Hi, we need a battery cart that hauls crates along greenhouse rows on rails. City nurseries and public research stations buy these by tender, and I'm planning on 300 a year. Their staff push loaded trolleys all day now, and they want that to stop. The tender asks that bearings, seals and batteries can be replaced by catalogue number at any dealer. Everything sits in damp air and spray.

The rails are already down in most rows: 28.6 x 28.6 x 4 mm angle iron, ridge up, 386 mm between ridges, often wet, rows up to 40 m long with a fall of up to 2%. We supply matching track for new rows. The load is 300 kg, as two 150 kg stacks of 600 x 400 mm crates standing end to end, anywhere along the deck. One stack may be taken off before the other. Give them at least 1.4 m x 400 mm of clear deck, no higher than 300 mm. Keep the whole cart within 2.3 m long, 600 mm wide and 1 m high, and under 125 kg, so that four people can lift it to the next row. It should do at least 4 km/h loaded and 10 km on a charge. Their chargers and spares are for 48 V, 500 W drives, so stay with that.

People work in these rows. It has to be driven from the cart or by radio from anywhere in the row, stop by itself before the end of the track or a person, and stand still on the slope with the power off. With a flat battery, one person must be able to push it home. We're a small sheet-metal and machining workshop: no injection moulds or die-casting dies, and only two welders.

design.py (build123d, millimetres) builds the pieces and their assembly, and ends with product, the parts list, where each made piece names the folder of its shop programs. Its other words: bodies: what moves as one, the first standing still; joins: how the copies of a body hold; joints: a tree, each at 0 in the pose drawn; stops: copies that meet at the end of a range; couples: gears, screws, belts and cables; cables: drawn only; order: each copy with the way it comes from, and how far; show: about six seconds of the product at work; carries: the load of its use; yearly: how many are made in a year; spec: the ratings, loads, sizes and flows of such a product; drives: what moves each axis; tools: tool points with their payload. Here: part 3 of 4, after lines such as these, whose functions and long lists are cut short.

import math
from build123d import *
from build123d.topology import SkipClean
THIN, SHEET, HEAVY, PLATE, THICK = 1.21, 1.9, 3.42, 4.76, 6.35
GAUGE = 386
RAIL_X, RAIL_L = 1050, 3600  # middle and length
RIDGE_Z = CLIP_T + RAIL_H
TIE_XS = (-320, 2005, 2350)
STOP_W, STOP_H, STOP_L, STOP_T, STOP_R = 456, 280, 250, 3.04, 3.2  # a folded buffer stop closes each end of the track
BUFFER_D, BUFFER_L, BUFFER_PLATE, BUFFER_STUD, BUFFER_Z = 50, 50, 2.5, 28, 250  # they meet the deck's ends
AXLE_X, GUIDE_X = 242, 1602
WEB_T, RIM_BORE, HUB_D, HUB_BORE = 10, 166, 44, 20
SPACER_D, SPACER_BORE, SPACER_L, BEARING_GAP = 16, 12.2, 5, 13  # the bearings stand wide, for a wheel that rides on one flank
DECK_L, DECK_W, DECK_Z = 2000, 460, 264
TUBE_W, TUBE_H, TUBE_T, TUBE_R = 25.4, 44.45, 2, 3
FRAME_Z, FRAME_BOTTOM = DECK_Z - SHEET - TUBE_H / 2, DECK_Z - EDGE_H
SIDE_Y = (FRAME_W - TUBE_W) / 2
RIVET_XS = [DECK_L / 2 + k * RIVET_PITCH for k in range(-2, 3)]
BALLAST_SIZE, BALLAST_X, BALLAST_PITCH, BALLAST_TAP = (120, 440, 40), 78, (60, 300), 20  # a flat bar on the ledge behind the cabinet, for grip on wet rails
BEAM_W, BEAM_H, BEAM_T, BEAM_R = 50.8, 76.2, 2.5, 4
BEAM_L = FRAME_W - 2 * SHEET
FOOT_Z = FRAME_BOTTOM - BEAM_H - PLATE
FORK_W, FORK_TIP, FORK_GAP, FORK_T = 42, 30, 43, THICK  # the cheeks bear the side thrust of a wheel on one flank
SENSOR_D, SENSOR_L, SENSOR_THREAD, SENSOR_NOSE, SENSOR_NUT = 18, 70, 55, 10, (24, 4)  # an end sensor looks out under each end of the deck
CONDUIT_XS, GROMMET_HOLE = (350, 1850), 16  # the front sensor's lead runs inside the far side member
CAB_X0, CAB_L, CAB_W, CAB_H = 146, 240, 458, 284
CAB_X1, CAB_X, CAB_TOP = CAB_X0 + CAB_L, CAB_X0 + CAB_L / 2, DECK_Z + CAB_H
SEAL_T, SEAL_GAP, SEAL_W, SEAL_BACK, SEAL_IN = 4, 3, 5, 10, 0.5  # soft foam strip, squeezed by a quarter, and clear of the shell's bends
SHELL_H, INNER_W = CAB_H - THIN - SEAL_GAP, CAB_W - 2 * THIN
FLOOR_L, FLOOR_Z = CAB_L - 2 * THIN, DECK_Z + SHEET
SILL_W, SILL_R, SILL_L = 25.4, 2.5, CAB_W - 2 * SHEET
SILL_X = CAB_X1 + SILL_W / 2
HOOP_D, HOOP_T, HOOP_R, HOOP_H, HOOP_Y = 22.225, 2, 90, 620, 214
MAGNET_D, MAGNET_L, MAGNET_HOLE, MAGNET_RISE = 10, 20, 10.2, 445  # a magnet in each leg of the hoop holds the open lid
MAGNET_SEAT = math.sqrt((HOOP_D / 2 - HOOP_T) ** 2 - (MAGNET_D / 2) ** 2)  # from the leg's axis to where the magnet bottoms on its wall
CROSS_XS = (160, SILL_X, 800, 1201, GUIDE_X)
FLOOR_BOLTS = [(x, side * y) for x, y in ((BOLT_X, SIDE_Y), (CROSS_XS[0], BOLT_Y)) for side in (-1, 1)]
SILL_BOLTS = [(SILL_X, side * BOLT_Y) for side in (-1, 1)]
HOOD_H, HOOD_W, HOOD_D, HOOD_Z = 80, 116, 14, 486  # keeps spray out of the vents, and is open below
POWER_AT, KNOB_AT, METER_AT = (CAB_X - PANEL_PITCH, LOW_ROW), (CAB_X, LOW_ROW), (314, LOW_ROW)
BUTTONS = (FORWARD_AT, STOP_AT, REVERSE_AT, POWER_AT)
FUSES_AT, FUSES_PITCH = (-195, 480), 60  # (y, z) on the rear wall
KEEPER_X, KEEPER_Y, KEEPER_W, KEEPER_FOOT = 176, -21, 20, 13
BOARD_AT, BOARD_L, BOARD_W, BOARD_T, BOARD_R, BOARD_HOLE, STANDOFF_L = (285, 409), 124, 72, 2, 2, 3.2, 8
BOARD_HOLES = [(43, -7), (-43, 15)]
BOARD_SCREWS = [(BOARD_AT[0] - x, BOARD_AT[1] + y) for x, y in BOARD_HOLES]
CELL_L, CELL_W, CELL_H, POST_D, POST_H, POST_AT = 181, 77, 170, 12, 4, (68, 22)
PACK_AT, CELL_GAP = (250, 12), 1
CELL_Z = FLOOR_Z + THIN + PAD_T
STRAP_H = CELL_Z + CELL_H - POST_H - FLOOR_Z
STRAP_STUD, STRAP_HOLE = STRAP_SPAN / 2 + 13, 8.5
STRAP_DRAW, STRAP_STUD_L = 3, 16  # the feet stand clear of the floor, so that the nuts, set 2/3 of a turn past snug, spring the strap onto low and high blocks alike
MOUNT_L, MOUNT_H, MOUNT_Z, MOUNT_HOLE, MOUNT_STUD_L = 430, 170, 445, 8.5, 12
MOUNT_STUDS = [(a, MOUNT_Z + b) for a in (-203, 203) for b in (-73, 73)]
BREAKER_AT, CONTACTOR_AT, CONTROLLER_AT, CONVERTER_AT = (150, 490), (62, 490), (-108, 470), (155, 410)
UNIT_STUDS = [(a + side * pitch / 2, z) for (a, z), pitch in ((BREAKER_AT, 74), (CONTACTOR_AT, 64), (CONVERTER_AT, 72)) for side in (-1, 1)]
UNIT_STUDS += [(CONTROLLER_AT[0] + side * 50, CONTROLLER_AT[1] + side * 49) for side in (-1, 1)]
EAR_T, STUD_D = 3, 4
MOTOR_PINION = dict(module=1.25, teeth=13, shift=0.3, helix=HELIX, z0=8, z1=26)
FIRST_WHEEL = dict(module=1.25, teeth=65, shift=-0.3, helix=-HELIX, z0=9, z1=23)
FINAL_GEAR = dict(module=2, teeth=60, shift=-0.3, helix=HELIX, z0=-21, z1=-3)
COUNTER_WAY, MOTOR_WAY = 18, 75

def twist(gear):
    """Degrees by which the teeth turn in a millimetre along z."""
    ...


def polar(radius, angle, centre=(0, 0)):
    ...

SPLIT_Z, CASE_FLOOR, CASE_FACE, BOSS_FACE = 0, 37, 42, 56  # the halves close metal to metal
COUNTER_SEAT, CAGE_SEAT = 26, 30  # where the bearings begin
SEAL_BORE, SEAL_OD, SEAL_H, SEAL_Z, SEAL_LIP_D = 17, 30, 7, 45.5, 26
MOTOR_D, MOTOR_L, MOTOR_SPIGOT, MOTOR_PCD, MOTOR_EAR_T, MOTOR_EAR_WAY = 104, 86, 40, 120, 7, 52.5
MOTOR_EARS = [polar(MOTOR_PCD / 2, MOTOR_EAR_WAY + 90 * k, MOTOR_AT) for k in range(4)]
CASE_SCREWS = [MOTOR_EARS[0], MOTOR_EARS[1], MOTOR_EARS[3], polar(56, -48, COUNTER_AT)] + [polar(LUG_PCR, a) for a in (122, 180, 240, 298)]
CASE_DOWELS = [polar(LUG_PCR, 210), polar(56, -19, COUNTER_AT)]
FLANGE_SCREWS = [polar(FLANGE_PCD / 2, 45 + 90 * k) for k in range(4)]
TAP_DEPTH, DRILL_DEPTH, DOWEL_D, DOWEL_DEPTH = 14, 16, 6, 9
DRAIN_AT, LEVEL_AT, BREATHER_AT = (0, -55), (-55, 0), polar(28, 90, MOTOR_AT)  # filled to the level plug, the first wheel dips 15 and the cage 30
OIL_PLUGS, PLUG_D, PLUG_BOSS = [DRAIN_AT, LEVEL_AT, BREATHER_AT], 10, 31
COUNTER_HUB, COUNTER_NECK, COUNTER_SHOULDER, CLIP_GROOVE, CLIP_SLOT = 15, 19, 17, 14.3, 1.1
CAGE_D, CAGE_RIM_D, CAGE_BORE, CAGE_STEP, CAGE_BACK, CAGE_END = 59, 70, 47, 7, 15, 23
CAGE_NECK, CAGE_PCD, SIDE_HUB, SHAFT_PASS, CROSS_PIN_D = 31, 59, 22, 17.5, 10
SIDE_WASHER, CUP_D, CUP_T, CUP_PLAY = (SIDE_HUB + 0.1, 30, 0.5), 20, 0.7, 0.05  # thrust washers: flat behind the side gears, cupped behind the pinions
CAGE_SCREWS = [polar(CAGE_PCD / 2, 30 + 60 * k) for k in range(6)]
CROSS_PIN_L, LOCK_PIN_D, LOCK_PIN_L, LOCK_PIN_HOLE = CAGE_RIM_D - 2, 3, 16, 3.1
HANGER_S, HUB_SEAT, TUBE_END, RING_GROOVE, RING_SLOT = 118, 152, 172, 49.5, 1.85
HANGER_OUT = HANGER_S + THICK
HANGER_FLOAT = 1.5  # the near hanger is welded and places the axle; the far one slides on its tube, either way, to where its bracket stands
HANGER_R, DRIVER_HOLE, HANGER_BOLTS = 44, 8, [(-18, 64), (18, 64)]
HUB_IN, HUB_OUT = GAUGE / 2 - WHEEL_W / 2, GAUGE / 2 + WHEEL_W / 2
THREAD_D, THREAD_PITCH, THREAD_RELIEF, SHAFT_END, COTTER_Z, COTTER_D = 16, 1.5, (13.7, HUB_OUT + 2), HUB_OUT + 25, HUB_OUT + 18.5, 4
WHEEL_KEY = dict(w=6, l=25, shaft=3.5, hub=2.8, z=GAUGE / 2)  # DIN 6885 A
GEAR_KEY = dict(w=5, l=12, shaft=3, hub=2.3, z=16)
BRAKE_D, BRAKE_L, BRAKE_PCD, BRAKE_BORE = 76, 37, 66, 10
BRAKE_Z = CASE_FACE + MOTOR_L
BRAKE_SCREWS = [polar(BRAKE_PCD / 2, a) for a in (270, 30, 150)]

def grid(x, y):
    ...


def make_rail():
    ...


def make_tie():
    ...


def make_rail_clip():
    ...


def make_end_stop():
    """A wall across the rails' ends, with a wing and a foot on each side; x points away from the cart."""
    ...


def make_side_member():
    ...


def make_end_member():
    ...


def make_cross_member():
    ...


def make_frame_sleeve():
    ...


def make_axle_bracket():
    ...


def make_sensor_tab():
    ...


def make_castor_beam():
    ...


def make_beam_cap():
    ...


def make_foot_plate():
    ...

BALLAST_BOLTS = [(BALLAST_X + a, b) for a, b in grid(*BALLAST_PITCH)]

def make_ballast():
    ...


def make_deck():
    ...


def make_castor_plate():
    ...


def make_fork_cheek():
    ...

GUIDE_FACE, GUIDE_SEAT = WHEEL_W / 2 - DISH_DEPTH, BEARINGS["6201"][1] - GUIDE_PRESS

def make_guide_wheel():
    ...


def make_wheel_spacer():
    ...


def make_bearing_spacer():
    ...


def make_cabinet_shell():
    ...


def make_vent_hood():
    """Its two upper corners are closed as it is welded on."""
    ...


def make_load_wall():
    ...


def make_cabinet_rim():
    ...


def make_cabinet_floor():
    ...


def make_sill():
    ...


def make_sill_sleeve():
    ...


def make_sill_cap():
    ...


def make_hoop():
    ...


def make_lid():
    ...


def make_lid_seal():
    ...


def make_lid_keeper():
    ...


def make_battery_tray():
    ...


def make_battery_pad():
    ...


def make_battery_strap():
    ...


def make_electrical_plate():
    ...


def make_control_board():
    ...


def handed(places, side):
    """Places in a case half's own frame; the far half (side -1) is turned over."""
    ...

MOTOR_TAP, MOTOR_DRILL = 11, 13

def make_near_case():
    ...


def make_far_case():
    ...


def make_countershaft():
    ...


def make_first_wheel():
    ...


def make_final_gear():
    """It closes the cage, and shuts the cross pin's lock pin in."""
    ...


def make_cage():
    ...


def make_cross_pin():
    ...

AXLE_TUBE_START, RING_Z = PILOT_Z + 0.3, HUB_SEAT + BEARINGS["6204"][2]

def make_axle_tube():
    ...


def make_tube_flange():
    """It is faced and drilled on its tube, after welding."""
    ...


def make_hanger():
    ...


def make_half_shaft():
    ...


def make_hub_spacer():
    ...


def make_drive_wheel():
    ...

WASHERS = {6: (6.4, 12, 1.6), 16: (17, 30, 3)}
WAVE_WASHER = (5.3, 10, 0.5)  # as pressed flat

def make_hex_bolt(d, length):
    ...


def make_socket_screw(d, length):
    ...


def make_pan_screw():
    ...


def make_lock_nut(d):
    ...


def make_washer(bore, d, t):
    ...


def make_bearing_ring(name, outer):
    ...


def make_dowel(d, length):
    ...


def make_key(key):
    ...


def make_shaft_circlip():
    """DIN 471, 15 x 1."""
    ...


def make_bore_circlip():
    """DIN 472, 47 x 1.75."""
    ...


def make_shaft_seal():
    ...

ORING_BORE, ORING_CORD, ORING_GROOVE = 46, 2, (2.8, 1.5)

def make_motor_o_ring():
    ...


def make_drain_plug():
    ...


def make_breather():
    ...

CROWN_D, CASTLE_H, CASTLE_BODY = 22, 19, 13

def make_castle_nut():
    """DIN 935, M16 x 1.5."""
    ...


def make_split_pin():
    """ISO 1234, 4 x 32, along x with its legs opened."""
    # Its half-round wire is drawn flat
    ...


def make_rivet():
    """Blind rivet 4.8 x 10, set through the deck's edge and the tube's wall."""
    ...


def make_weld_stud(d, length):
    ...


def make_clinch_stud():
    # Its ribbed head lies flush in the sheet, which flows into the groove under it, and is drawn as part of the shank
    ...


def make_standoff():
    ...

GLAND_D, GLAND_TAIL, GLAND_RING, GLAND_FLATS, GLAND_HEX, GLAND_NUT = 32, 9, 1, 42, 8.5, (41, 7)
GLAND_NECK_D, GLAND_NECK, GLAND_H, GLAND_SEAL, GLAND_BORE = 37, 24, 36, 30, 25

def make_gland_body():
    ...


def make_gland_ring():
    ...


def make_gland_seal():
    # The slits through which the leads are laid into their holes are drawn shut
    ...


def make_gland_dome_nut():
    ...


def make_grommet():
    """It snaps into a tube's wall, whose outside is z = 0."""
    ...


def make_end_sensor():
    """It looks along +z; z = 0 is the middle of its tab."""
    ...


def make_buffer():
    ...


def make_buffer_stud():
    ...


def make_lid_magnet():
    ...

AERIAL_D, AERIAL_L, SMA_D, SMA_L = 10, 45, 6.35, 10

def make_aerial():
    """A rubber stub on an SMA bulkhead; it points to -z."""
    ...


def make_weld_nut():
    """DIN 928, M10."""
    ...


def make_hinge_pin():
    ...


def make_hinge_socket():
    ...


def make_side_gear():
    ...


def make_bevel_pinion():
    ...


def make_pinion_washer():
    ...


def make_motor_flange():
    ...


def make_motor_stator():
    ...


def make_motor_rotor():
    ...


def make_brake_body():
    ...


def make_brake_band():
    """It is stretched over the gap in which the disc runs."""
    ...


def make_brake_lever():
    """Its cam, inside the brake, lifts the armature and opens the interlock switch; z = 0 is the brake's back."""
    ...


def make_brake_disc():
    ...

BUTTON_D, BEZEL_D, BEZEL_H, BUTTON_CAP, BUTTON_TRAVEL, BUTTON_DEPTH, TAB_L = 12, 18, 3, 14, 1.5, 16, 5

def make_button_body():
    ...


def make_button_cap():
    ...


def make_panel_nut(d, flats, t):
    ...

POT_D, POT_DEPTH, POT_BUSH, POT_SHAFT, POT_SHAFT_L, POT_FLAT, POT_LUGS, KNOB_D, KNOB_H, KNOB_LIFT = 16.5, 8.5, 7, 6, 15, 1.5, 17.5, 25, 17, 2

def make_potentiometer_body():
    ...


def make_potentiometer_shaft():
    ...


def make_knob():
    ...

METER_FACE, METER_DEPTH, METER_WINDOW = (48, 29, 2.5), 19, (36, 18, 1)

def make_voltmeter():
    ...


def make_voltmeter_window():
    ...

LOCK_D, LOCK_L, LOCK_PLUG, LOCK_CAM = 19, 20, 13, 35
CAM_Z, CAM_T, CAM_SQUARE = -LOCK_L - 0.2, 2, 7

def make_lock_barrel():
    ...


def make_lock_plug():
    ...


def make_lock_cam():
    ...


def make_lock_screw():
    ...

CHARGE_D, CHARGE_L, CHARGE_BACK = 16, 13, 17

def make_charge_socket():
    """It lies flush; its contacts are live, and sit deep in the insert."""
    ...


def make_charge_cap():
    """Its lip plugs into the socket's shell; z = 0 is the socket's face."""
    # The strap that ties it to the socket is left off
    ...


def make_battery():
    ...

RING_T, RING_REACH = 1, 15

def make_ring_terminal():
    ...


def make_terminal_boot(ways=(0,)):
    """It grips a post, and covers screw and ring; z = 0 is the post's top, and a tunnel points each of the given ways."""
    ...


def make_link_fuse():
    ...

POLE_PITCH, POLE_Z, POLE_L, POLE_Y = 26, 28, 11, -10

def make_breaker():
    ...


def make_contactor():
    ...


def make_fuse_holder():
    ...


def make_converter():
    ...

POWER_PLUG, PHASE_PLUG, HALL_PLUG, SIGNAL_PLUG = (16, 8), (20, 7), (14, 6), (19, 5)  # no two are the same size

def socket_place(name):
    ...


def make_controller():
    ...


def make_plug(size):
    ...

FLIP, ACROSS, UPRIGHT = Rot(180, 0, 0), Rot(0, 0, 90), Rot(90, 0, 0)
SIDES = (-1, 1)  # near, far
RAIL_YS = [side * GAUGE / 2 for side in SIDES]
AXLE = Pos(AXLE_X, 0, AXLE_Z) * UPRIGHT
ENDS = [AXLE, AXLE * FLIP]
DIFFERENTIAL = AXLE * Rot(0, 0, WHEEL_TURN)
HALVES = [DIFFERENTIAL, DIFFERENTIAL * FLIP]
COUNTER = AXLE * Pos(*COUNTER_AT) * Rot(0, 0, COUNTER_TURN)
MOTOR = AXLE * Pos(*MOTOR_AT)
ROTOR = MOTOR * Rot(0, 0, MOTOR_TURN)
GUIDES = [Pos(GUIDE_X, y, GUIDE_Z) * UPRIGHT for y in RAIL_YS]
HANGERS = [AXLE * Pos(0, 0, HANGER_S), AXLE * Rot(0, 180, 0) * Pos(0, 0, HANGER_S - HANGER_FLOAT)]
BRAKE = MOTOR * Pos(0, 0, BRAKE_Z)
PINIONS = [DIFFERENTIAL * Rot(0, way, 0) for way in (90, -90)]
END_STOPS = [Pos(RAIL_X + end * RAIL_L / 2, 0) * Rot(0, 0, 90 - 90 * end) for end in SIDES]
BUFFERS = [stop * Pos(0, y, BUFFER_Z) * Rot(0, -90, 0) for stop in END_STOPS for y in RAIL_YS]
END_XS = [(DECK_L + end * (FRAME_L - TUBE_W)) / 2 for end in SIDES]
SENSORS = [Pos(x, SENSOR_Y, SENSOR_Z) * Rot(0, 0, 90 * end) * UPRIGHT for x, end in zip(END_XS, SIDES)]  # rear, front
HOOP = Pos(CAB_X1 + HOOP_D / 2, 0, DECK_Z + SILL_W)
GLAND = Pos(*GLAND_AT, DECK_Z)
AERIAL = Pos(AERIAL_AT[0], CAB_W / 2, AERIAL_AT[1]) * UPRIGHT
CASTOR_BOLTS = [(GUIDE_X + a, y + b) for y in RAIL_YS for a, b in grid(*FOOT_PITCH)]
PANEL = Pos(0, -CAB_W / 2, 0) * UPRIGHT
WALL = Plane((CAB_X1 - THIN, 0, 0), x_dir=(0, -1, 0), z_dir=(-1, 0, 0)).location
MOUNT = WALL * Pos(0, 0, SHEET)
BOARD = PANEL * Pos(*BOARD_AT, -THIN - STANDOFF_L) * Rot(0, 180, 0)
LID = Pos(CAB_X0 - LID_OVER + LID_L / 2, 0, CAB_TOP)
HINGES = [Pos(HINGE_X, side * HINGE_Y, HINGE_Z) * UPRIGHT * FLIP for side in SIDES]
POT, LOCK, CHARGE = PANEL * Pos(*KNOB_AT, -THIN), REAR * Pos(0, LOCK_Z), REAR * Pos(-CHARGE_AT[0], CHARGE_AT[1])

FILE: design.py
UNLOCKED = LOCK * Rot(0, 0, 90)  # a quarter turn from here lays the cam over the keeper's foot
BREAKER, CONTACTOR, CONTROLLER, CONVERTER = [MOUNT * Pos(*at) for at in (BREAKER_AT, CONTACTOR_AT, CONTROLLER_AT, CONVERTER_AT)]
FUSES = Plane((CAB_X0 + THIN, *FUSES_AT), x_dir=(0, 0, 1), z_dir=(1, 0, 0)).location
FUSE_EARS = [FUSES * Pos(side * FUSES_PITCH / 2, 0) for side in SIDES]
PACK = Pos(*PACK_AT, FLOOR_Z) * ACROSS
CELLS = [Pos(PACK_AT[0] + a * (CELL_W + CELL_GAP) / 2, PACK_AT[1] + b * (CELL_L + CELL_GAP) / 2, CELL_Z) * Rot(0, 0, -90 * a) for a, b in ((1, -1), (1, 1), (-1, 1), (-1, -1))]
POSTS = [cell * Pos(side * POST_AT[0], POST_AT[1], CELL_H) for cell in CELLS for side in (1, -1)]  # in series, from plus to minus
POLES = [unit * Pos(side * POLE_PITCH / 2, POLE_Y, POLE_Z) for unit in (BREAKER, CONTACTOR) for side in (1, -1)]
STACKED = [POSTS[7], POLES[1]]  # these carry a second ring
RINGS = [place * Rot(0, 0, way) for place, way in zip(POSTS + POLES, (69, -90, -90, -90, -90, -90, -90, -90, -90, 180, 0, 180))]
RINGS += [place * Pos(0, 0, RING_T) * Rot(0, 0, way) for place, way in zip(STACKED, (180, -90))]
BOOTS = [ring for ring, place in zip(RINGS, POSTS + POLES) if not any(place is s for s in STACKED)]
LINK = Pos(PACK_AT[0], POSTS[3].position.Y, FLOOR_Z + STRAP_H + SHEET)
CLAMPED = [place * Pos(0, 0, RING_T * (1 + any(place is s for s in STACKED))) for place in POSTS + POLES]
WASHER_T = WASHERS[6][2]


def key_place(key, d):
    return Plane((d / 2 - key["shaft"], 0, key["z"]), x_dir=(0, 0, 1), z_dir=(1, 0, 0)).location


def at(place, x=0, y=0, z=0):
    """A point of a placed piece, in the product's frame."""
    return tuple((place * Pos(x, y, z)).position)


def copies(name, count):
    return [f"{name}-{k + 1}" for k in range(count)]


def set_of(places, piece):
    return [place * piece for place in places]


if __name__ == "__main__":
    screw_m6x16, washer_m6, nut_m5, nut_m6 = make_socket_screw(6, 16), make_washer(*WASHERS[6]), make_lock_nut(5), make_lock_nut(6)
    button_body, button_cap, button_nut = make_button_body(), make_button_cap(), make_panel_nut(BUTTON_D, 14, 3)
    forward, stop, reverse, power = [PANEL * Pos(*place) for place in BUTTONS]
    behind = Pos(0, 0, -THIN) * FLIP
    assembly = Compound(children=[
        *set_of([Pos(RAIL_X, y, RIDGE_Z) * Rot(225, 0, 0) for y in RAIL_YS], make_rail()),  # Rail
        *set_of([Pos(x, 0, 0) * ACROSS for x in TIE_XS], make_tie()),  # Tie
        *set_of([Pos(x, y, 0) * ACROSS for x in TIE_XS for y in RAIL_YS], make_rail_clip()),  # Rail clip
        *set_of(END_STOPS, make_end_stop()),  # End stop
        *set_of(BUFFERS, make_buffer()),  # Buffer
        *set_of(BUFFERS, make_buffer_stud()),  # Buffer stud
        *set_of([buffer * Pos(0, 0, -STOP_T) * FLIP for buffer in BUFFERS], make_lock_nut(10)),  # Buffer nut
        *set_of([Pos(DECK_L / 2, -SIDE_Y, FRAME_Z), Pos(DECK_L / 2, SIDE_Y, FRAME_Z) * FLIP], make_side_member()),  # Side member
        *set_of([Pos(x, 0, FRAME_Z) * Rot(0, 0, 90 * end) for x, end in zip(END_XS, SIDES)], make_end_member()),  # End member
        *set_of([sensor * Pos(0, 0, -HEAVY / 2) for sensor in SENSORS], make_sensor_tab()),  # Sensor tab
        *set_of(SENSORS, make_end_sensor()),  # End sensor
        *set_of([sensor * turn * Pos(0, 0, HEAVY / 2) for sensor in SENSORS for turn in (Pos(), FLIP)], make_panel_nut(SENSOR_D, *SENSOR_NUT)),  # Sensor nut
        *set_of([Pos(x, SIDE_Y - TUBE_W / 2, FRAME_Z) * UPRIGHT for x in CONDUIT_XS], make_grommet()),  # Grommet
        *set_of([Pos(x, 0, FRAME_Z) * ACROSS for x in CROSS_XS], make_cross_member()),  # Cross member
        *set_of([Pos(*p, FRAME_Z) * Rot(0, 90, 0) for p in FLOOR_BOLTS + SILL_BOLTS], make_frame_sleeve()),  # Frame sleeve
        *set_of([AXLE * Pos(0, 0, z) for z in (HANGER_OUT, HANGER_FLOAT - HANGER_OUT - THICK)], make_axle_bracket()),  # Axle bracket
        Pos(GUIDE_X, 0, FRAME_BOTTOM - BEAM_H / 2) * ACROSS * make_castor_beam(),  # Castor beam-1
        *set_of([Pos(GUIDE_X, side * BEAM_L / 2, FRAME_BOTTOM - BEAM_H / 2) * Rot(-90 * side, 0, 0) for side in SIDES], make_beam_cap()),  # Beam cap
        *set_of([Pos(GUIDE_X, y, FOOT_Z) for y in RAIL_YS], make_foot_plate()),  # Foot plate
        Pos(0, 0, DECK_Z) * make_deck(),  # Deck-1
        *set_of([Pos(x, side * DECK_W / 2, FRAME_Z) * Rot(-90 * side, 0, 0) for side in SIDES for x in RIVET_XS], make_rivet()),  # Deck rivet
        Pos(BALLAST_X, 0, DECK_Z) * make_ballast(),  # Ballast-1
        *set_of([Pos(*p, DECK_Z - SHEET) * FLIP for p in BALLAST_BOLTS], make_hex_bolt(8, 20)),  # Ballast bolt
        *set_of([Pos(GUIDE_X, y, FOOT_Z - HEAVY) for y in RAIL_YS], make_castor_plate()),  # Castor plate
        *set_of([guide * Pos(0, 0, z) for guide in GUIDES for z in (FORK_GAP / 2, -FORK_GAP / 2 - FORK_T)], make_fork_cheek()),  # Fork cheek
        *set_of([Pos(x, y, FOOT_Z + PLATE) for x, y in CASTOR_BOLTS], make_hex_bolt(8, 20)),  # Castor bolt
        *set_of([Pos(x, y, FOOT_Z - HEAVY) * FLIP for x, y in CASTOR_BOLTS], make_lock_nut(8)),  # Castor nut
        *set_of(GUIDES, make_guide_wheel()),  # Guide wheel
        *set_of([guide * turn * Pos(0, 0, BEARING_GAP / 2) for guide in GUIDES for turn in (Pos(), FLIP)], make_bearing_ring("6201", False)),  # Guide bearing inner
        *set_of([guide * turn * Pos(0, 0, BEARING_GAP / 2) for guide in GUIDES for turn in (Pos(), FLIP)], make_bearing_ring("6201", True)),  # Guide bearing outer
        *set_of([guide * Pos(0, 0, z) for guide in GUIDES for z in (GUIDE_FACE, -FORK_GAP / 2)], make_wheel_spacer()),  # Wheel spacer
        *set_of([guide * Pos(0, 0, -BEARING_GAP / 2) for guide in GUIDES], make_bearing_spacer()),  # Bearing spacer
        *set_of([guide * Pos(0, 0, FORK_GAP / 2 + FORK_T) for guide in GUIDES], make_hex_bolt(12, 80)),  # Guide axle bolt
        *set_of([guide * FLIP * Pos(0, 0, FORK_GAP / 2 + FORK_T) for guide in GUIDES], make_lock_nut(12)),  # Guide axle nut
        AXLE * make_near_case(),  # Near case-1
        AXLE * FLIP * make_far_case(),  # Far case-1
        *set_of([AXLE * Pos(*p, -8) for p in CASE_DOWELS], make_dowel(DOWEL_D, 16)),  # Case dowel
        *set_of([AXLE * Pos(*p, -CASE_FACE) * FLIP for p in CASE_SCREWS], make_socket_screw(6, 55)),  # Case screw
        *set_of([AXLE * Pos(*p, -CASE_FACE) * FLIP for p in OIL_PLUGS], make_washer(PLUG_D + 0.2, 13.5, 1)),  # Sealing ring
        AXLE * Pos(*DRAIN_AT, -CASE_FACE - 1) * FLIP * make_drain_plug(),  # Drain plug-1
        AXLE * Pos(*LEVEL_AT, -CASE_FACE - 1) * FLIP * make_drain_plug(),  # Level plug-1
        AXLE * Pos(*BREATHER_AT, -CASE_FACE - 1) * FLIP * make_breather(),  # Breather-1
        MOTOR * make_motor_flange(),  # Motor flange-1
        MOTOR * make_motor_stator(),  # Motor stator-1
        ROTOR * make_motor_rotor(),  # Motor rotor-1
        MOTOR * Pos(0, 0, CASE_FACE + ORING_GROOVE[1] / 2) * make_motor_o_ring(),  # Motor O-ring-1
        *set_of([AXLE * Pos(*p, CASE_FACE + MOTOR_EAR_T) for p in MOTOR_EARS], screw_m6x16),  # Motor screw
        BRAKE * make_brake_body(),  # Brake body-1
        BRAKE * make_brake_band(),  # Brake dust band-1
        BRAKE * Pos(0, 0, BRAKE_L) * make_brake_lever(),  # Brake lever-1
        ROTOR * Pos(0, 0, BRAKE_Z) * make_brake_disc(),  # Brake disc-1
        *set_of([MOTOR * Pos(*p, BRAKE_Z + BRAKE_L) for p in BRAKE_SCREWS], make_socket_screw(4, 45)),  # Brake screw
        COUNTER * make_countershaft(),  # Countershaft-1
        COUNTER * key_place(GEAR_KEY, COUNTER_HUB) * make_key(GEAR_KEY),  # Gear key-1
        COUNTER * make_first_wheel(),  # First wheel-1
        COUNTER * Pos(0, 0, FIRST_WHEEL["z1"] + 0.05) * make_shaft_circlip(),  # Shaft circlip-1
        *set_of([COUNTER * turn * Pos(0, 0, COUNTER_SEAT) for turn in (Pos(), FLIP)], make_bearing_ring("6201", False)),  # Counter bearing inner
        *set_of([COUNTER * turn * Pos(0, 0, COUNTER_SEAT) for turn in (Pos(), FLIP)], make_bearing_ring("6201", True)),  # Counter bearing outer
        DIFFERENTIAL * make_cage(),  # Cage-1
        DIFFERENTIAL * make_final_gear(),  # Final gear-1
        *set_of([DIFFERENTIAL * Pos(*p, FINAL_GEAR["z0"]) * FLIP for p in CAGE_SCREWS], screw_m6x16),  # Cage screw
        DIFFERENTIAL * Rot(0, 90, 0) * make_cross_pin(),  # Cross pin-1
        DIFFERENTIAL * Pos(CAGE_PCD / 2, 0, -CAGE_BACK) * make_dowel(LOCK_PIN_D, LOCK_PIN_L),  # Lock pin-1
        *set_of(PINIONS, make_bevel_pinion()),  # Bevel pinion
        *set_of(PINIONS, make_pinion_washer()),  # Pinion washer
        *set_of(HALVES, make_side_gear()),  # Side gear
        *set_of([half * Pos(0, 0, CAGE_BACK) * FLIP for half in HALVES], make_washer(*SIDE_WASHER)),  # Side washer
        *set_of([end * Pos(0, 0, CAGE_SEAT) for end in ENDS], make_bearing_ring("6005", False)),  # Cage bearing inner
        *set_of([end * Pos(0, 0, CAGE_SEAT) for end in ENDS], make_bearing_ring("6005", True)),  # Cage bearing outer
        *set_of([end * Pos(0, 0, SEAL_Z + SEAL_H) * FLIP for end in ENDS], make_shaft_seal()),  # Shaft seal
        *set_of(ENDS, make_axle_tube()),  # Axle tube
        *set_of([end * Pos(0, 0, BOSS_FACE) for end in ENDS], make_tube_flange()),  # Tube flange
        *set_of(HANGERS, make_hanger()),  # Hanger
        *set_of([end * Pos(*p, BOSS_FACE + THICK) for end in ENDS for p in FLANGE_SCREWS], screw_m6x16),  # Flange screw
        *set_of([hanger * Pos(*p, 2 * THICK) for hanger in HANGERS for p in HANGER_BOLTS], make_hex_bolt(10, 25)),  # Hanger bolt
        *set_of([hanger * Pos(*p) * FLIP for hanger in HANGERS for p in HANGER_BOLTS], make_weld_nut()),  # Hanger nut
        *set_of(HALVES, make_half_shaft()),  # Half shaft
        *set_of([end * Pos(0, 0, HUB_SEAT) for end in ENDS], make_bearing_ring("6204", False)),  # Hub bearing inner
        *set_of([end * Pos(0, 0, HUB_SEAT) for end in ENDS], make_bearing_ring("6204", True)),  # Hub bearing outer
        *set_of([end * Pos(0, 0, RING_Z + 0.05) for end in ENDS], make_bore_circlip()),  # Bore circlip
        *set_of([end * Pos(0, 0, RING_Z) for end in ENDS], make_hub_spacer()),  # Hub spacer
        *set_of([half * key_place(WHEEL_KEY, HUB_BORE) for half in HALVES], make_key(WHEEL_KEY)),  # Wheel key
        *set_of([half * Pos(0, 0, GAUGE / 2) for half in HALVES], make_drive_wheel()),  # Drive wheel
        *set_of([half * Pos(0, 0, HUB_OUT) for half in HALVES], make_washer(*WASHERS[16])),  # Hub washer
        *set_of([half * Pos(0, 0, HUB_OUT + WASHERS[16][2]) for half in HALVES], make_castle_nut()),  # Castle nut
        *set_of([half * Pos(0, 0, COTTER_Z) for half in HALVES], make_split_pin()),  # Split pin
        Pos() * make_cabinet_shell(),  # Cabinet shell-1
        Pos(CAB_X, CAB_W / 2 + HOOD_D, HOOD_Z) * Rot(-90, 0, 90) * make_vent_hood(),  # Vent hood-1
        Pos(CAB_X1, 0, DECK_Z) * Rot(0, 0, -90) * UPRIGHT * make_load_wall(),  # Load wall-1
        Pos(0, 0, DECK_Z + SHELL_H - SHEET) * make_cabinet_rim(),  # Cabinet rim-1
        Pos(0, 0, DECK_Z) * make_cabinet_floor(),  # Cabinet floor-1
        Pos(SILL_X, 0, DECK_Z + SILL_W / 2) * ACROSS * make_sill(),  # Sill-1
        *set_of([Pos(*p, DECK_Z + SILL_W / 2) * Rot(0, 90, 0) for p in SILL_BOLTS], make_sill_sleeve()),  # Sill sleeve
        *set_of([Pos(SILL_X, side * SILL_L / 2, DECK_Z + SILL_W / 2) * Rot(-90 * side, 0, 0) for side in SIDES], make_sill_cap()),  # Sill cap
        HOOP * ACROSS * make_hoop(),  # Hoop-1
        *set_of([HOOP * Pos(MAGNET_SEAT, side * HOOP_Y, MAGNET_RISE) * Rot(0, -90, 0) for side in SIDES], make_lid_magnet()),  # Lid magnet
        *set_of([Pos(*p, FLOOR_Z + WASHER_T) for p in FLOOR_BOLTS], make_hex_bolt(6, 60)),  # Floor bolt
        *set_of([Pos(*p, DECK_Z + SILL_W + WASHER_T) for p in SILL_BOLTS], make_hex_bolt(6, 90)),  # Sill bolt

        *set_of([Pos(*p, FLOOR_Z) for p in FLOOR_BOLTS] + [Pos(*p, DECK_Z + SILL_W) for p in SILL_BOLTS], washer_m6),  # Top washer
        *set_of([Pos(*p, FRAME_BOTTOM) * FLIP for p in FLOOR_BOLTS + SILL_BOLTS], washer_m6),  # Bottom washer
        *set_of([Pos(*p, FRAME_BOTTOM - WASHER_T) * FLIP for p in FLOOR_BOLTS + SILL_BOLTS], nut_m6),  # Cabinet nut
        GLAND * ACROSS * make_gland_body(),  # Gland body-1
        GLAND * make_gland_ring(),  # Gland ring-1
        GLAND * make_gland_seal(),  # Gland seal-1
        GLAND * ACROSS * make_gland_dome_nut(),  # Gland dome nut-1
        GLAND * ACROSS * Pos(0, 0, -SHEET) * FLIP * make_panel_nut(GLAND_D, *GLAND_NUT),  # Gland locknut-1
        AERIAL * make_aerial(),  # Aerial-1
        AERIAL * Pos(0, 0, THIN) * make_panel_nut(SMA_D, 8, 2.5),  # Aerial nut-1
        LID * make_lid(),  # Lid-1
        Pos(0, 0, CAB_TOP - THIN - SEAL_T) * make_lid_seal(),  # Lid seal-1
        Pos(KEEPER_X, KEEPER_Y, CAB_TOP - THIN) * make_lid_keeper(),  # Lid keeper-1
        *set_of(HINGES, make_hinge_pin()),  # Hinge pin
        *set_of(HINGES, make_hinge_socket()),  # Hinge socket
        LOCK * make_lock_barrel(),  # Lock barrel-1
        UNLOCKED * make_lock_plug(),  # Lock plug-1
        UNLOCKED * make_lock_cam(),  # Lock cam-1
        UNLOCKED * Pos(0, 0, CAM_Z - CAM_T) * FLIP * make_lock_screw(),  # Lock screw-1
        LOCK * behind * make_panel_nut(LOCK_D, 22, 3),  # Lock nut-1
        CHARGE * make_charge_socket(),  # Charge socket-1
        CHARGE * behind * make_panel_nut(CHARGE_D, 19, 3),  # Charge socket nut-1
        CHARGE * Pos(0, 0, 1.5) * make_charge_cap(),  # Charge cap-1
        *set_of([forward, reverse], button_body),  # Start button body
        *set_of([forward, reverse], button_cap),  # Start button
        *set_of([forward * behind, reverse * behind], button_nut),  # Start button nut
        stop * button_body,  # Stop button body-1
        stop * button_cap,  # Stop button-1
        stop * behind * button_nut,  # Stop button nut-1
        power * button_body,  # Power switch body-1
        power * button_cap,  # Power button-1
        power * behind * button_nut,  # Power switch nut-1
        POT * make_potentiometer_body(),  # Potentiometer body-1
        POT * make_potentiometer_shaft(),  # Potentiometer shaft-1
        POT * Pos(0, 0, THIN) * make_panel_nut(POT_BUSH, 10, 2.5),  # Potentiometer nut-1
        POT * Pos(0, 0, KNOB_LIFT) * make_knob(),  # Speed knob-1
        PANEL * Pos(*METER_AT) * make_voltmeter(),  # Voltmeter-1
        PANEL * Pos(*METER_AT, METER_FACE[2]) * make_voltmeter_window(),  # Voltmeter window-1
        BOARD * make_control_board(),  # Control board-1
        *set_of([BOARD * Pos(*p, -STANDOFF_L) for p in BOARD_HOLES], make_standoff()),  # Standoff
        *set_of([PANEL * Pos(*p) for p in BOARD_SCREWS] + [BOARD * Pos(*p, BOARD_T) for p in BOARD_HOLES], make_pan_screw()),  # Board screw
        PACK * FLIP * make_battery_tray(),  # Battery tray-1
        PACK * Pos(0, 0, THIN) * make_battery_pad(),  # Battery pad-1
        *set_of(CELLS, make_battery()),  # Battery
        PACK * make_battery_strap(),  # Battery strap-1
        *set_of([PACK * Pos(side * STRAP_STUD, 0) for side in SIDES], make_weld_stud(6, STRAP_STUD_L)),  # Strap stud
        *set_of([PACK * Pos(side * STRAP_STUD, 0, STRAP_DRAW + SHEET) for side in SIDES], washer_m6),  # Strap washer
        *set_of([PACK * Pos(side * STRAP_STUD, 0, STRAP_DRAW + SHEET + WASHER_T) for side in SIDES], nut_m6),  # Strap nut
        WALL * make_electrical_plate(),  # Electrical plate-1
        *set_of([WALL * Pos(*p) for p in MOUNT_STUDS], make_weld_stud(6, MOUNT_STUD_L)),  # Plate stud
        *set_of([MOUNT * Pos(*p) for p in MOUNT_STUDS], washer_m6),  # Plate washer
        *set_of([MOUNT * Pos(*p, WASHER_T) for p in MOUNT_STUDS], nut_m6),  # Plate nut
        *set_of([WALL * Pos(*p) for p in UNIT_STUDS] + [ear * Pos(0, 0, -THIN) for ear in FUSE_EARS], make_clinch_stud()),  # Unit stud
        *set_of([MOUNT * Pos(*p, EAR_T) for p in UNIT_STUDS] + [ear * Pos(0, 0, EAR_T) for ear in FUSE_EARS], make_lock_nut(4)),  # Unit nut
        BREAKER * make_breaker(),  # Breaker-1
        FUSES * make_fuse_holder(),  # Fuse holder-1
        CONTACTOR * make_contactor(),  # Contactor-1
        CONVERTER * make_converter(),  # Converter-1
        CONTROLLER * make_controller(),  # Motor controller-1
        CONTROLLER * socket_place("battery") * make_plug(POWER_PLUG),  # Battery plug-1
        CONTROLLER * socket_place("phase") * make_plug(PHASE_PLUG),  # Phase plug-1
        CONTROLLER * socket_place("hall") * make_plug(HALL_PLUG),  # Hall plug-1
        CONTROLLER * socket_place("signal") * make_plug(SIGNAL_PLUG),  # Signal plug-1
        *set_of(RINGS, make_ring_terminal()),  # Ring terminal
        *set_of(CLAMPED[:8], make_washer(*WAVE_WASHER)),  # Terminal washer
        *set_of([place * Pos(0, 0, WAVE_WASHER[2]) for place in CLAMPED[:8]], make_hex_bolt(5, 10)),  # Terminal bolt
        *set_of(CLAMPED[8:], nut_m5),  # Terminal nut
        *set_of(BOOTS, make_terminal_boot()),  # Terminal boot
        *set_of([place * Rot(0, 0, 180) for place in STACKED], make_terminal_boot((0, 90))),  # Twin boot
        LINK * make_link_fuse(),  # Link fuse-1
    ])


# The product

BLUE, BLACK, ZINC, BRIGHT = "#1c3486 paint", "black paint", "zinc steel", "bright steel"
S235, DC01, DX51D, GEAR_STEEL = "mild steel S235", "steel DC01", "galvanised steel DX51D", "case-hardening steel 16MnCr5"
X, Y, Z = Vector(1, 0, 0), Vector(0, 1, 0), Vector(0, 0, 1)
NEAR, FAR = -Y, Y


def made(material, finish, *names, **more):
    return {name: {"folder": name.lower().replace(" ", "_"), "material": material, "finish": finish, **more} for name in names}


def bought(what, *names, **more):
    return {name: {"bought": what, **more} for name in names}


def unit(name, what, material, finish, grams, *threads, **more):
    return {name: {"bought": what, "material": material, "finish": finish, "grams": grams, **({"threads": list(threads)} if threads else {}), **more}}


def thread(male, d, pitch, z0, z1, place=(0, 0)):
    return {"male": male, "d": d, "pitch": pitch, "from": [*place, z0], "to": [*place, z1]}


def weld_stud(name, length, grams):
    return unit(name, f"weld stud M6 x {length}, ISO 13918 PT, steel 4.8, copper plated", S235, "copper plated steel", grams, thread(True, 6, 1, 2, length))


def button(body, cap, nut, what, colour):
    return {
        **unit(body, what, "PA6", "black plastic", 4, thread(True, BUTTON_D, 0.75, 0, -11)),
        **unit(cap, what, "PC", colour, 1),
        **unit(nut, what, "nickel brass", "nickel", 1, thread(False, BUTTON_D, 0.75, 0, 3)),
    }


MOTOR_NAME = "brushless DC motor 48 V 500 W 3000 rpm with Hall sensors and helical pinion shaft, leads with plugs"
BRAKE_NAME = "spring-applied brake 2 N m, 12 V 15 W, bore 10 with flat, 76 x 37, flange, with dust band, latching hand release and its interlock switch"
HINGE_NAME = "steel barrel hinge to weld on, 10 across, 40 long, brass washer"
LOCK_NAME = "quarter-turn cabinet key lock, M19 barrel 20 long, 35 tongue"
CHARGE_NAME = "flush keyed charging socket M16, 3 shrouded female contacts, 125 V, 7 A"
POT_NAME = "rotary potentiometer 16 mm, 10k linear, D shaft 15, M7"
METER_NAME = "panel voltmeter 48 x 29, 5 to 100 V, snap-in, sealed front"
GLAND_NAME = "polyamide cable gland M32x1.5, bore 25, with slit five-hole insert for leads with plugs, flat sealing ring and locknut"
SENSOR_NAME = "time-of-flight distance sensor M18 x 70, IP67, 10 to 30 V, 0.05 to 2.5 m, two PNP outputs of 100 mA, with lead and nuts"
BUFFER_NAME = "rubber buffer 50 x 50 with one stud M10 x 28, 160 N/mm"
OIL_PLUG = ("screw plug DIN908 M10x1, steel, hexagon socket 5", S235, ZINC, 7.3, thread(True, PLUG_D, 1, 0, -8))
AERIAL_NAME = "stub aerial 433 MHz, 45 long, with SMA bulkhead"
POLE_THREADS = [thread(True, 5, 0.8, POLE_Z, POLE_Z + POLE_L, (side * POLE_PITCH / 2, POLE_Y)) for side in SIDES]
CASE_THREADS = [thread(False, 6, 1, BOSS_FACE, BOSS_FACE - TAP_DEPTH, p) for p in FLANGE_SCREWS]

PIECES = {
    **made(S235, "#55534e paint", "Rail", "End stop"),
    **made(DX51D, ZINC, "Tie", "Rail clip", "Electrical plate"),
    **made(S235, BLUE, "Side member", "End member", "Sensor tab", "Cross member", "Axle bracket", "Castor beam", "Beam cap", "Foot plate", "Deck", "Cabinet floor", "Cabinet rim", "Sill", "Sill cap", "Hoop", "Lid keeper"),
    **made(DC01, BLUE, "Cabinet shell", "Vent hood", "Load wall", "Lid", "Battery tray"),
    **made(S235, ZINC, "Castor plate", "Fork cheek", "Battery strap", "Frame sleeve", "Sill sleeve"),
    **made("free-cutting steel 11SMnPb30", ZINC, "Wheel spacer", "Bearing spacer", "Hub spacer"),
    **made("steel C45", "#26262a paint", "Guide wheel"),
    **made("cast iron", BLACK, "Drive wheel"),
    **made(S235, BLUE, "Ballast", threads=[thread(False, 8, 1.25, 0, BALLAST_TAP, p) for p in grid(*BALLAST_PITCH)]),
    **unit("Lid seal", "self-adhesive EPDM foam strip 5 x 4, sold by the metre, 1.35 m in four lengths", "foam", "black foam", 4),
    **made("rubber EPDM", "black rubber", "Battery pad"),
    **made("FR4", "green", "Control board"),
    **made("aluminium A356", BLACK, "Near case", threads=CASE_THREADS + [thread(False, 6, 1, SPLIT_Z, SPLIT_Z + TAP_DEPTH + 1, p) for p in CASE_SCREWS] + [thread(False, 6, 1, CASE_FACE, CASE_FACE - MOTOR_TAP, p) for p in MOTOR_EARS]),
    **made("aluminium A356", BLACK, "Far case", threads=CASE_THREADS + [thread(False, PLUG_D, 1, CASE_FACE, PLUG_BOSS, p) for p in handed(OIL_PLUGS, -1)]),
    **made(GEAR_STEEL, BRIGHT, "Countershaft", "First wheel", "Final gear", "Cross pin"),
    **made("steel C45", BRIGHT, "Cage"),
    **made("alloy steel 42CrMo4", BRIGHT, "Half shaft", threads=[thread(True, THREAD_D, THREAD_PITCH, THREAD_RELIEF[1], SHAFT_END)]),  # from quenched and tempered bar
    **made("structural steel S355", BLACK, "Axle tube"),
    **made(S235, BLACK, "Tube flange", "Hanger"),
    **bought("ISO4017 M5x10", "Terminal bolt"),
    **bought("ISO4017 M6x60", "Floor bolt"),
    **bought("ISO4017 M6x90", "Sill bolt"),
    **bought("ISO4017 M8x20", "Castor bolt", "Ballast bolt"),
    **bought("ISO4017 M10x25", "Hanger bolt"),
    **bought("ISO4762 M4x45", "Brake screw"),
    **bought("ISO4762 M6x16", "Motor screw", "Cage screw", "Flange screw"),
    **bought("ISO4762 M6x55", "Case screw"),
    **bought("ISO7045 M3x5", "Board screw"),
    **bought("ISO10511 M4", "Unit nut"),
    **bought("ISO7040 M5", "Terminal nut"),
    **bought("ISO7040 M6", "Cabinet nut", "Strap nut", "Plate nut"),
    **bought("ISO7040 M8", "Castor nut"),
    **bought("ISO7040 M10", "Buffer nut"),
    **bought("ISO7040 M12", "Guide axle nut"),
    **bought("ISO7089 M6", "Top washer", "Bottom washer", "Strap washer", "Plate washer"),
    **bought("DIN137 M5", "Terminal washer"),
    **bought("ISO7089 M16", "Hub washer"),
    **bought("ISO2338 6x16", "Case dowel"),
    **bought("ISO2338 3x16", "Lock pin"),
    **bought("STUD M4x12", "Unit stud"),  # self-clinching, with a flush head
    **bought("ORING 46x2", "Motor O-ring", material="rubber NBR"),
    **bought("BEARING 6201", "Guide bearing inner", "Guide bearing outer"),  # sealed on both sides, like the hub bearings
    **bought("BEARING 6201", "Counter bearing inner", "Counter bearing outer"),
    **bought("BEARING 6005", "Cage bearing inner", "Cage bearing outer"),
    **bought("BEARING 6204", "Hub bearing inner", "Hub bearing outer"),
    **unit("Deck rivet", "closed-end blind rivet 4.8 x 10, steel, painted dome head", "mild steel", "#5a6cb0 paint", 2.4, set=True),
    **unit("Gear key", "parallel key DIN6885 A 5 x 5 x 12, steel C45", "steel C45", BRIGHT, 2.14),
    **unit("Wheel key", "parallel key DIN6885 A 6 x 6 x 25, steel C45", "steel C45", BRIGHT, 6.7),
    **unit("Shaft circlip", "shaft circlip DIN 471 15 x 1, groove 14.3 x 1.1", "spring steel", "blackened spring steel", 0.72),
    **unit("Bore circlip", "bore circlip DIN 472 47 x 1.75, groove 49.5 x 1.85", "spring steel", "blackened spring steel", 7),
    **unit("Shaft seal", "rotary shaft seal 17 x 30 x 7, type A, nbr", "rubber", "black rubber", 7.4),
    **unit("Sealing ring", "flat sealing ring DIN 7603 10 x 13.5 x 1, copper, for M10", "copper", "copper", 0.6),
    **unit("Drain plug", *OIL_PLUG),
    **unit("Level plug", *OIL_PLUG),
    **unit("Breather", "gearbox breather and filler plug M10x1", "brass", "brass", 17, thread(True, PLUG_D, 1, 0, -8)),
    **unit("Castle nut", "castle nut DIN 935 M16x1.5", "steel, class 8", ZINC, 35, thread(False, THREAD_D, THREAD_PITCH, 0, CASTLE_BODY)),
    **unit("Split pin", "opened split pin ISO1234 4 x 32, zinc-plated steel", "mild steel", ZINC, 3, set=True),
    **unit("Side gear", "differential side gear, forged straight bevel, module 2.25, 16 teeth, splined", "hardened steel", "blackened steel", 55),
    **unit("Bevel pinion", "differential pinion, forged straight bevel, module 2.25, 10 teeth, bore 10", "hardened steel", "blackened steel", 18),
    **unit("Side washer", "hardened shim ring DIN 988 22 x 30 x 0.5", "hardened steel", BRIGHT, 1.3),
    **unit("Pinion washer", "cupped thrust washer for a differential pinion, bore 10, 20 x 0.7, nitrided", "hardened steel", BRIGHT, 1.3),
    **unit("Motor flange", MOTOR_NAME, "aluminium", "aluminium", 350),
    **unit("Motor stator", MOTOR_NAME, "aluminium case, laminated steel and copper", BLACK, 2300, *[thread(False, 4, 0.7, BRAKE_Z, BRAKE_Z - 11, p) for p in BRAKE_SCREWS]),
    **unit("Motor rotor", MOTOR_NAME, "hardened steel and magnets", BRIGHT, 1150),
    **unit("Brake body", BRAKE_NAME, S235, "blackened steel", 764),
    **unit("Brake dust band", BRAKE_NAME, "rubber NBR", "black rubber", 7),
    **unit("Brake lever", BRAKE_NAME, S235, "blackened steel", 58),
    **unit("Brake disc", BRAKE_NAME, "steel hub, aluminium disc with linings", "black linings", 53),
    **unit("Guide axle bolt", "hexagon bolt with plain shank, ISO 4014, M12 x 80, class 8.8", "steel, class 8.8", ZINC, 86, thread(True, 12, 1.75, -50, -80)),
    **unit("Hanger nut", "square weld nut DIN 928 M10, plain steel", S235, BLACK, 13, thread(False, 10, 1.5, 0, 8)),
    **unit("Gland body", GLAND_NAME, "PA6", "light grey plastic", 18, thread(True, GLAND_D, 1.5, GLAND_RING, -GLAND_TAIL), thread(True, GLAND_NECK_D, 1.5, GLAND_HEX, GLAND_NECK)),
    **unit("Gland ring", GLAND_NAME, "rubber NBR", "black rubber", 0.7),
    **unit("Gland seal", GLAND_NAME, "rubber NBR", "black rubber", 17),
    **unit("Gland dome nut", GLAND_NAME, "PA6", "light grey plastic", 17, thread(False, GLAND_NECK_D, 1.5, GLAND_HEX + 1, GLAND_NECK + 0.5)),
    **unit("Gland locknut", GLAND_NAME, "PA6", "light grey plastic", 5.5, thread(False, GLAND_D, 1.5, 0, GLAND_NUT[1])),
    **unit("Grommet", "nylon snap-in grommet for a 16 mm hole, bore 13, 2 mm panel", "PA6", "black plastic", 0.7, flexible=True),
    **unit("End sensor", SENSOR_NAME, "PBT-GF30", "black plastic", 30, thread(True, SENSOR_D, 1, SENSOR_NOSE, SENSOR_NOSE - SENSOR_THREAD)),
    **unit("Sensor nut", SENSOR_NAME, "PA6", "black plastic", 1.1, thread(False, SENSOR_D, 1, 0, SENSOR_NUT[1])),
    **unit("Buffer", BUFFER_NAME, "rubber NR", "black rubber", 105),
    **unit("Buffer stud", BUFFER_NAME, "zinc steel", ZINC, 54.5, thread(True, 10, 1.5, 0, -BUFFER_STUD)),
    **unit("Lid magnet", "deep pot magnet 10 x 20, neodymium, holds 25 N", "steel and neodymium", "nickel", 12),
    **unit("Aerial", AERIAL_NAME, "brass and TPE", "black plastic", 7, thread(True, SMA_D, 0.7, 0, SMA_L)),
    **unit("Aerial nut", AERIAL_NAME, "brass", "brass", 0.5, thread(False, SMA_D, 0.7, 0, 2.5)),
    **unit("Hinge pin", HINGE_NAME, S235, BLUE, 14.6),
    **unit("Hinge socket", HINGE_NAME, S235, BLUE, 9),
    **unit("Lock barrel", LOCK_NAME, "zinc die-cast", "chrome", 20.8, thread(True, LOCK_D, 1, 0, -LOCK_L)),
    **unit("Lock plug", LOCK_NAME, "zinc die-cast", "chrome", 17, thread(False, 5, 0.8, CAM_Z - CAM_T + 0.1, CAM_Z - CAM_T + 10.5)),
    **unit("Lock cam", LOCK_NAME, "zinc steel", ZINC, 9),
    **unit("Lock screw", LOCK_NAME, "zinc steel", ZINC, 3, thread(True, 5, 0.8, 0, -8)),
    **unit("Lock nut", LOCK_NAME, "zinc steel", ZINC, 3.2, thread(False, LOCK_D, 1, 0, 3)),
    **unit("Charge socket", CHARGE_NAME, "zinc alloy, nickel plated", "nickel", 12, thread(True, CHARGE_D, 1, 0, -CHARGE_L)),
    **unit("Charge socket nut", CHARGE_NAME, "brass, nickel plated", "nickel", 2.8, thread(False, CHARGE_D, 1, 0, 3)),
    **unit("Charge cap", "rubber sealing cap for the M16 charging connector", "rubber EPDM", "black rubber", 1.1),
    **button("Start button body", "Start button", "Start button nut", "sealed push button 12 mm, momentary, normally open, green, 3 A", "#1f9a48 plastic"),
    **button("Stop button body", "Stop button", "Stop button nut", "sealed push button 12 mm, momentary, normally closed, orange, 3 A", "#e8683c plastic"),
    **button("Power switch body", "Power button", "Power switch nut", "sealed push button switch 12 mm, latching, red, 60 V 3 A", "#c0203a plastic"),
    **unit("Potentiometer body", POT_NAME, "zinc steel", ZINC, 6.5, thread(True, POT_BUSH, 0.75, 1, 4.9)),
    **unit("Potentiometer shaft", POT_NAME, "aluminium", "aluminium", 1.2),
    **unit("Potentiometer nut", POT_NAME, "nickel brass", "nickel", 0.8, thread(False, POT_BUSH, 0.75, 0, 2.5)),
    **unit("Speed knob", "fluted push-on knob, 25 across, 17 high, for a 6 mm D shaft", "abs", "matt black plastic", 4),
    **unit("Voltmeter", METER_NAME, "ABS", "black plastic", 18),
    **unit("Voltmeter window", METER_NAME, "acrylic", "#7a1c34 plastic", 1),
    **unit("Standoff", "brass pillar M3, 8 long, tapped through, hexagon 5.5", "brass", "brass", 1.41, thread(False, 3, 0.5, 0, STANDOFF_L)),
    **weld_stud("Strap stud", STRAP_STUD_L, 3.1),
    **weld_stud("Plate stud", MOUNT_STUD_L, 2.4),
    **unit("Battery", "sealed lead-acid battery 12 V 20 Ah, 181 x 77 x 170, M5 terminals", "ABS case, lead", "#1c1e22 plastic", 6500, *[thread(False, 5, 0.8, CELL_H, CELL_H - 11, (side * POST_AT[0], POST_AT[1])) for side in SIDES]),
    **unit("Breaker", "surface-mount circuit breaker (resettable fuse) 60 V DC 40 A, M5 studs", "PBT-GF30 V0", "black plastic", 110, *POLE_THREADS),
    **unit("Fuse holder", "two-way blade fuse holder 58 V DC, with fuses of 3 A and 5 A, 6.3 tabs", "PBT-GF30 V0", "black plastic", 30),
    **unit("Contactor", "DC contactor 60 V 50 A, coil 12 V 5 W, M5 studs", "PBT-GF30 V0", "dark grey plastic", 220, *POLE_THREADS),
    **unit("Converter", "potted DC-DC converter 48 V to 12 V 5 A, with fuse", "aluminium", "aluminium", 90),
    **unit("Motor controller", "reversing brushless motor controller 48 V 25 A with electronic braking, speed and fault outputs", "aluminium", "aluminium", 520),
    **unit("Battery plug", "XT60 plug, 2 poles, 30 A", "PA6", "yellow plastic", 6),
    **unit("Phase plug", "MR60 plug, 3 poles, 30 A", "PA6", "yellow plastic", 8),
    **unit("Hall plug", "keyed signal plug, 5 poles, 3 A", "PA6", "white plastic", 2),
    **unit("Signal plug", "keyed signal plug, 6 poles, 3 A", "PA6", "white plastic", 2),
    **unit("Ring terminal", "bare crimp ring terminal M5, to 6 mm2", "copper, tinned", "tin", 1.4),
    **unit("Terminal boot", "push-on insulating boot for an M5 ring terminal", "rubber EPDM", "black rubber", 2.2),
    **unit("Twin boot", "push-on insulating boot for two M5 ring terminals, at a right angle", "rubber EPDM", "black rubber", 2.6),
    **unit("Link fuse", "in-line fuse 58 V DC 60 A, MIDI, in an insulated holder with adhesive foot", "PA6 V0", "black plastic", 16),
}


def put(names, way=None, travel=40, **more):
    names = [names] if isinstance(names, str) else list(names)
    return {"put": names, **({"from": way, "travel": travel} if way is not None else {}), **more}


def group(name, *steps_aside):
    return {"group": name, "steps": list(steps_aside)}


def bearing(name, k):
    return [f"{name} bearing inner-{k}", f"{name} bearing outer-{k}"]


def toward(place, x, y, z):
    return Vector(at(place, x, y, z)) - place.position


def wound_in(name, gear, place):
    """A helical gear goes into mesh with a turn."""
    lead = 360 / twist(gear)
    return {"put": [name], "path": [NEAR * 20, NEAR * 40], "lead": lead, "at": at(place)}


def rolled_in(name, k):
    """A pinion or its washer goes in at the cage's mouth, and is swung round the sphere to its place."""
    return put(f"{name}-{k}", turn={"at": at(AXLE), "axis": toward(DIFFERENTIAL, 0, 1, 0), "angle": (90, -90)[k - 1]}, path=[FAR * 40])


def some(name, *numbers):
    return [f"{name}-{k}" for k in numbers]


def castor_steps(k):
    return [
        group(
            f"guide wheel {k}", put(f"Guide wheel-{k}"), put(bearing("Guide", 2 * k - 1), NEAR), put(f"Bearing spacer-{k}", FAR), put(bearing("Guide", 2 * k), FAR),
            put(f"Wheel spacer-{2 * k - 1}", NEAR), put(f"Wheel spacer-{2 * k}", FAR),
        ),
        group(f"castor {k}", put(f"Castor plate-{k}"), put(some("Fork cheek", 2 * k - 1, 2 * k), -Z), put(f"@guide wheel {k}", -Z, 100), put(f"Guide axle bolt-{k}", NEAR, 90), put(f"Guide axle nut-{k}", FAR)),
    ]


def axle_end_groups(k, way):
    return [
        group(f"tube {k}", put(f"Axle tube-{k}"), put(f"Hanger-{k}", -way, 90), put(some("Hanger nut", 2 * k - 1, 2 * k), -way), put(f"Tube flange-{k}", -way)),
        group(f"half shaft {k}", put(f"Half shaft-{k}"), put(bearing("Hub", k), way, 100)),
    ]


def axle_end_steps(k, way):
    screws = [put(some("Flange screw", n, n + 1), path=[way * 24, toward(ENDS[k - 1], 0, aside, 0)]) for n, aside in ((4 * k - 3, 160), (4 * k - 1, -160))]
    return [put(f"Shaft seal-{k}", way), put(f"@tube {k}", way, 130), *screws, put(f"@half shaft {k}", way, 180), put(f"Bore circlip-{k}", way, 80)]


def track_end_steps(k, way):
    pair = (2 * k - 1, 2 * k)
    return [put(f"End stop-{k}", way), *[put([f"Buffer-{n}", f"Buffer stud-{n}"], -way) for n in pair], put(some("Buffer nut", *pair), way)]


def sensor_steps(k, way):
    return [group(f"sensor {k}", put(f"End sensor-{k}"), put(f"Sensor nut-{2 * k}", way)), put(f"@sensor {k}", -way), put(f"Sensor nut-{2 * k - 1}", way)]


def wheel_steps(k, way):
    keyed = toward(HALVES[k - 1], 1, 0, 0)
    return [put(f"Hub spacer-{k}", way, 80), put(f"Wheel key-{k}", keyed, 20), put(f"Drive wheel-{k}", way, 80), put(f"Hub washer-{k}", way), put(f"Castle nut-{k}", way), put(f"Split pin-{k}", keyed)]


BUTTON_UNITS = [("Start button body-1", "Start button-1", "Start button nut-1"), ("Stop button body-1", "Stop button-1", "Stop button nut-1")]
BUTTON_UNITS += [("Start button body-2", "Start button-2", "Start button nut-2"), ("Power switch body-1", "Power button-1", "Power switch nut-1")]
BUTTON_NAMES = ("forward button", "stop button", "reverse button", "power button")
CONTROLLER_PLUGS = ["Battery plug-1", "Phase plug-1", "Hall plug-1", "Signal plug-1"]
TRACK = copies("Rail", 2) + copies("Tie", 3) + copies("Rail clip", 6) + copies("End stop", 2) + copies("Buffer", 4) + copies("Buffer stud", 4) + copies("Buffer nut", 4)

# The weldments are coated before anything is screwed to them, and the gear case takes 0.4 l of oil through the breather's hole, up to the level plug; neither has a step
ORDER = [
    put(copies("Tie", 3)), put(some("Rail clip", 1, 3, 5), NEAR), put(some("Rail clip", 2, 4, 6), FAR), put(copies("Rail", 2), X, RAIL_L), *track_end_steps(1, -X), *track_end_steps(2, X),
    group(
        "differential", put("Cage-1"), put("Side washer-1", FAR, 50), put("Side gear-1", FAR, 50), *[rolled_in(name, k) for k in (1, 2) for name in ("Pinion washer", "Bevel pinion")],
        put("Cross pin-1", toward(DIFFERENTIAL, 1, 0, 0), 80), put("Lock pin-1", FAR), put("Side gear-2", FAR), put("Side washer-2", FAR),
        put("Final gear-1", FAR), put(copies("Cage screw", 6), FAR), put(bearing("Cage", 1), NEAR), put(bearing("Cage", 2), FAR),
    ),
    group(
        "countershaft", put("Countershaft-1"), put("Gear key-1", toward(COUNTER, 1, 0, 0)), put("First wheel-1", NEAR), put("Shaft circlip-1", NEAR),
        put(bearing("Counter", 1), NEAR), put(bearing("Counter", 2), FAR),
    ),
    # The two shafts go into the case in mesh, since the final gear lies between the first wheel and the countershaft's far bearing
    group("gear train", put("@differential"), put("@countershaft", toward(AXLE, *polar(1, COUNTER_WAY), 0))),
    group("motor", put(["Motor flange-1", "Motor stator-1", "Motor rotor-1"]), put("Motor O-ring-1", FAR, 50)),
    *axle_end_groups(1, NEAR), *axle_end_groups(2, FAR),
    group(
        "drive axle", put("Near case-1"), put(copies("Case dowel", 2), FAR), put("@gear train", FAR, 80),
        put("Far case-1", FAR, 60), put(copies("Case screw", 8), FAR, 80), put(copies("Sealing ring", 3), FAR), put(["Drain plug-1", "Level plug-1", "Breather-1"], FAR),
        wound_in("@motor", MOTOR_PINION, MOTOR), put(copies("Motor screw", 4), NEAR, 100), put(["Brake body-1", "Brake disc-1", "Brake dust band-1", "Brake lever-1"], NEAR), put(copies("Brake screw", 3), NEAR, 60),
        *axle_end_steps(1, NEAR), *axle_end_steps(2, FAR),
    ),
    *castor_steps(1), *castor_steps(2),
    group(
        "cabinet", put("Cabinet floor-1"), put(copies("Strap stud", 2), Z), put("Battery tray-1", Z), put("Cabinet shell-1", Z), put(some("Unit stud", 9, 10), -X), put("Load wall-1", X), put(copies("Plate stud", 4), -X), put("Cabinet rim-1", Z),
        put("Sill-1", X), put("Sill cap-1", NEAR), put("Sill cap-2", FAR), put("Hoop-1", X), put(copies("Hinge pin", 2), Z), put("Vent hood-1", FAR), put(copies("Lid magnet", 2), -X),
    ),
    group(
        "electrical plate", put("Electrical plate-1"), put(copies("Unit stud", 8), X), put(["Breaker-1", "Contactor-1", "Converter-1", "Motor controller-1"], -X), put(copies("Unit nut", 8), -X, 50),
        put(some("Ring terminal", 9, 10, 11, 12), -X), put("Ring terminal-14", -X), put(copies("Terminal nut", 4), -X), put([*some("Terminal boot", 8, 9, 10), "Twin boot-2"], -X),
    ),
    group("board", put("Control board-1"), put(copies("Standoff", 2), NEAR), put(some("Board screw", 3, 4), FAR)),
    group("lid", put("Lid-1"), put("Lid keeper-1", -Z), put(copies("Hinge socket", 2), Z), put("Lid seal-1", -Z)),
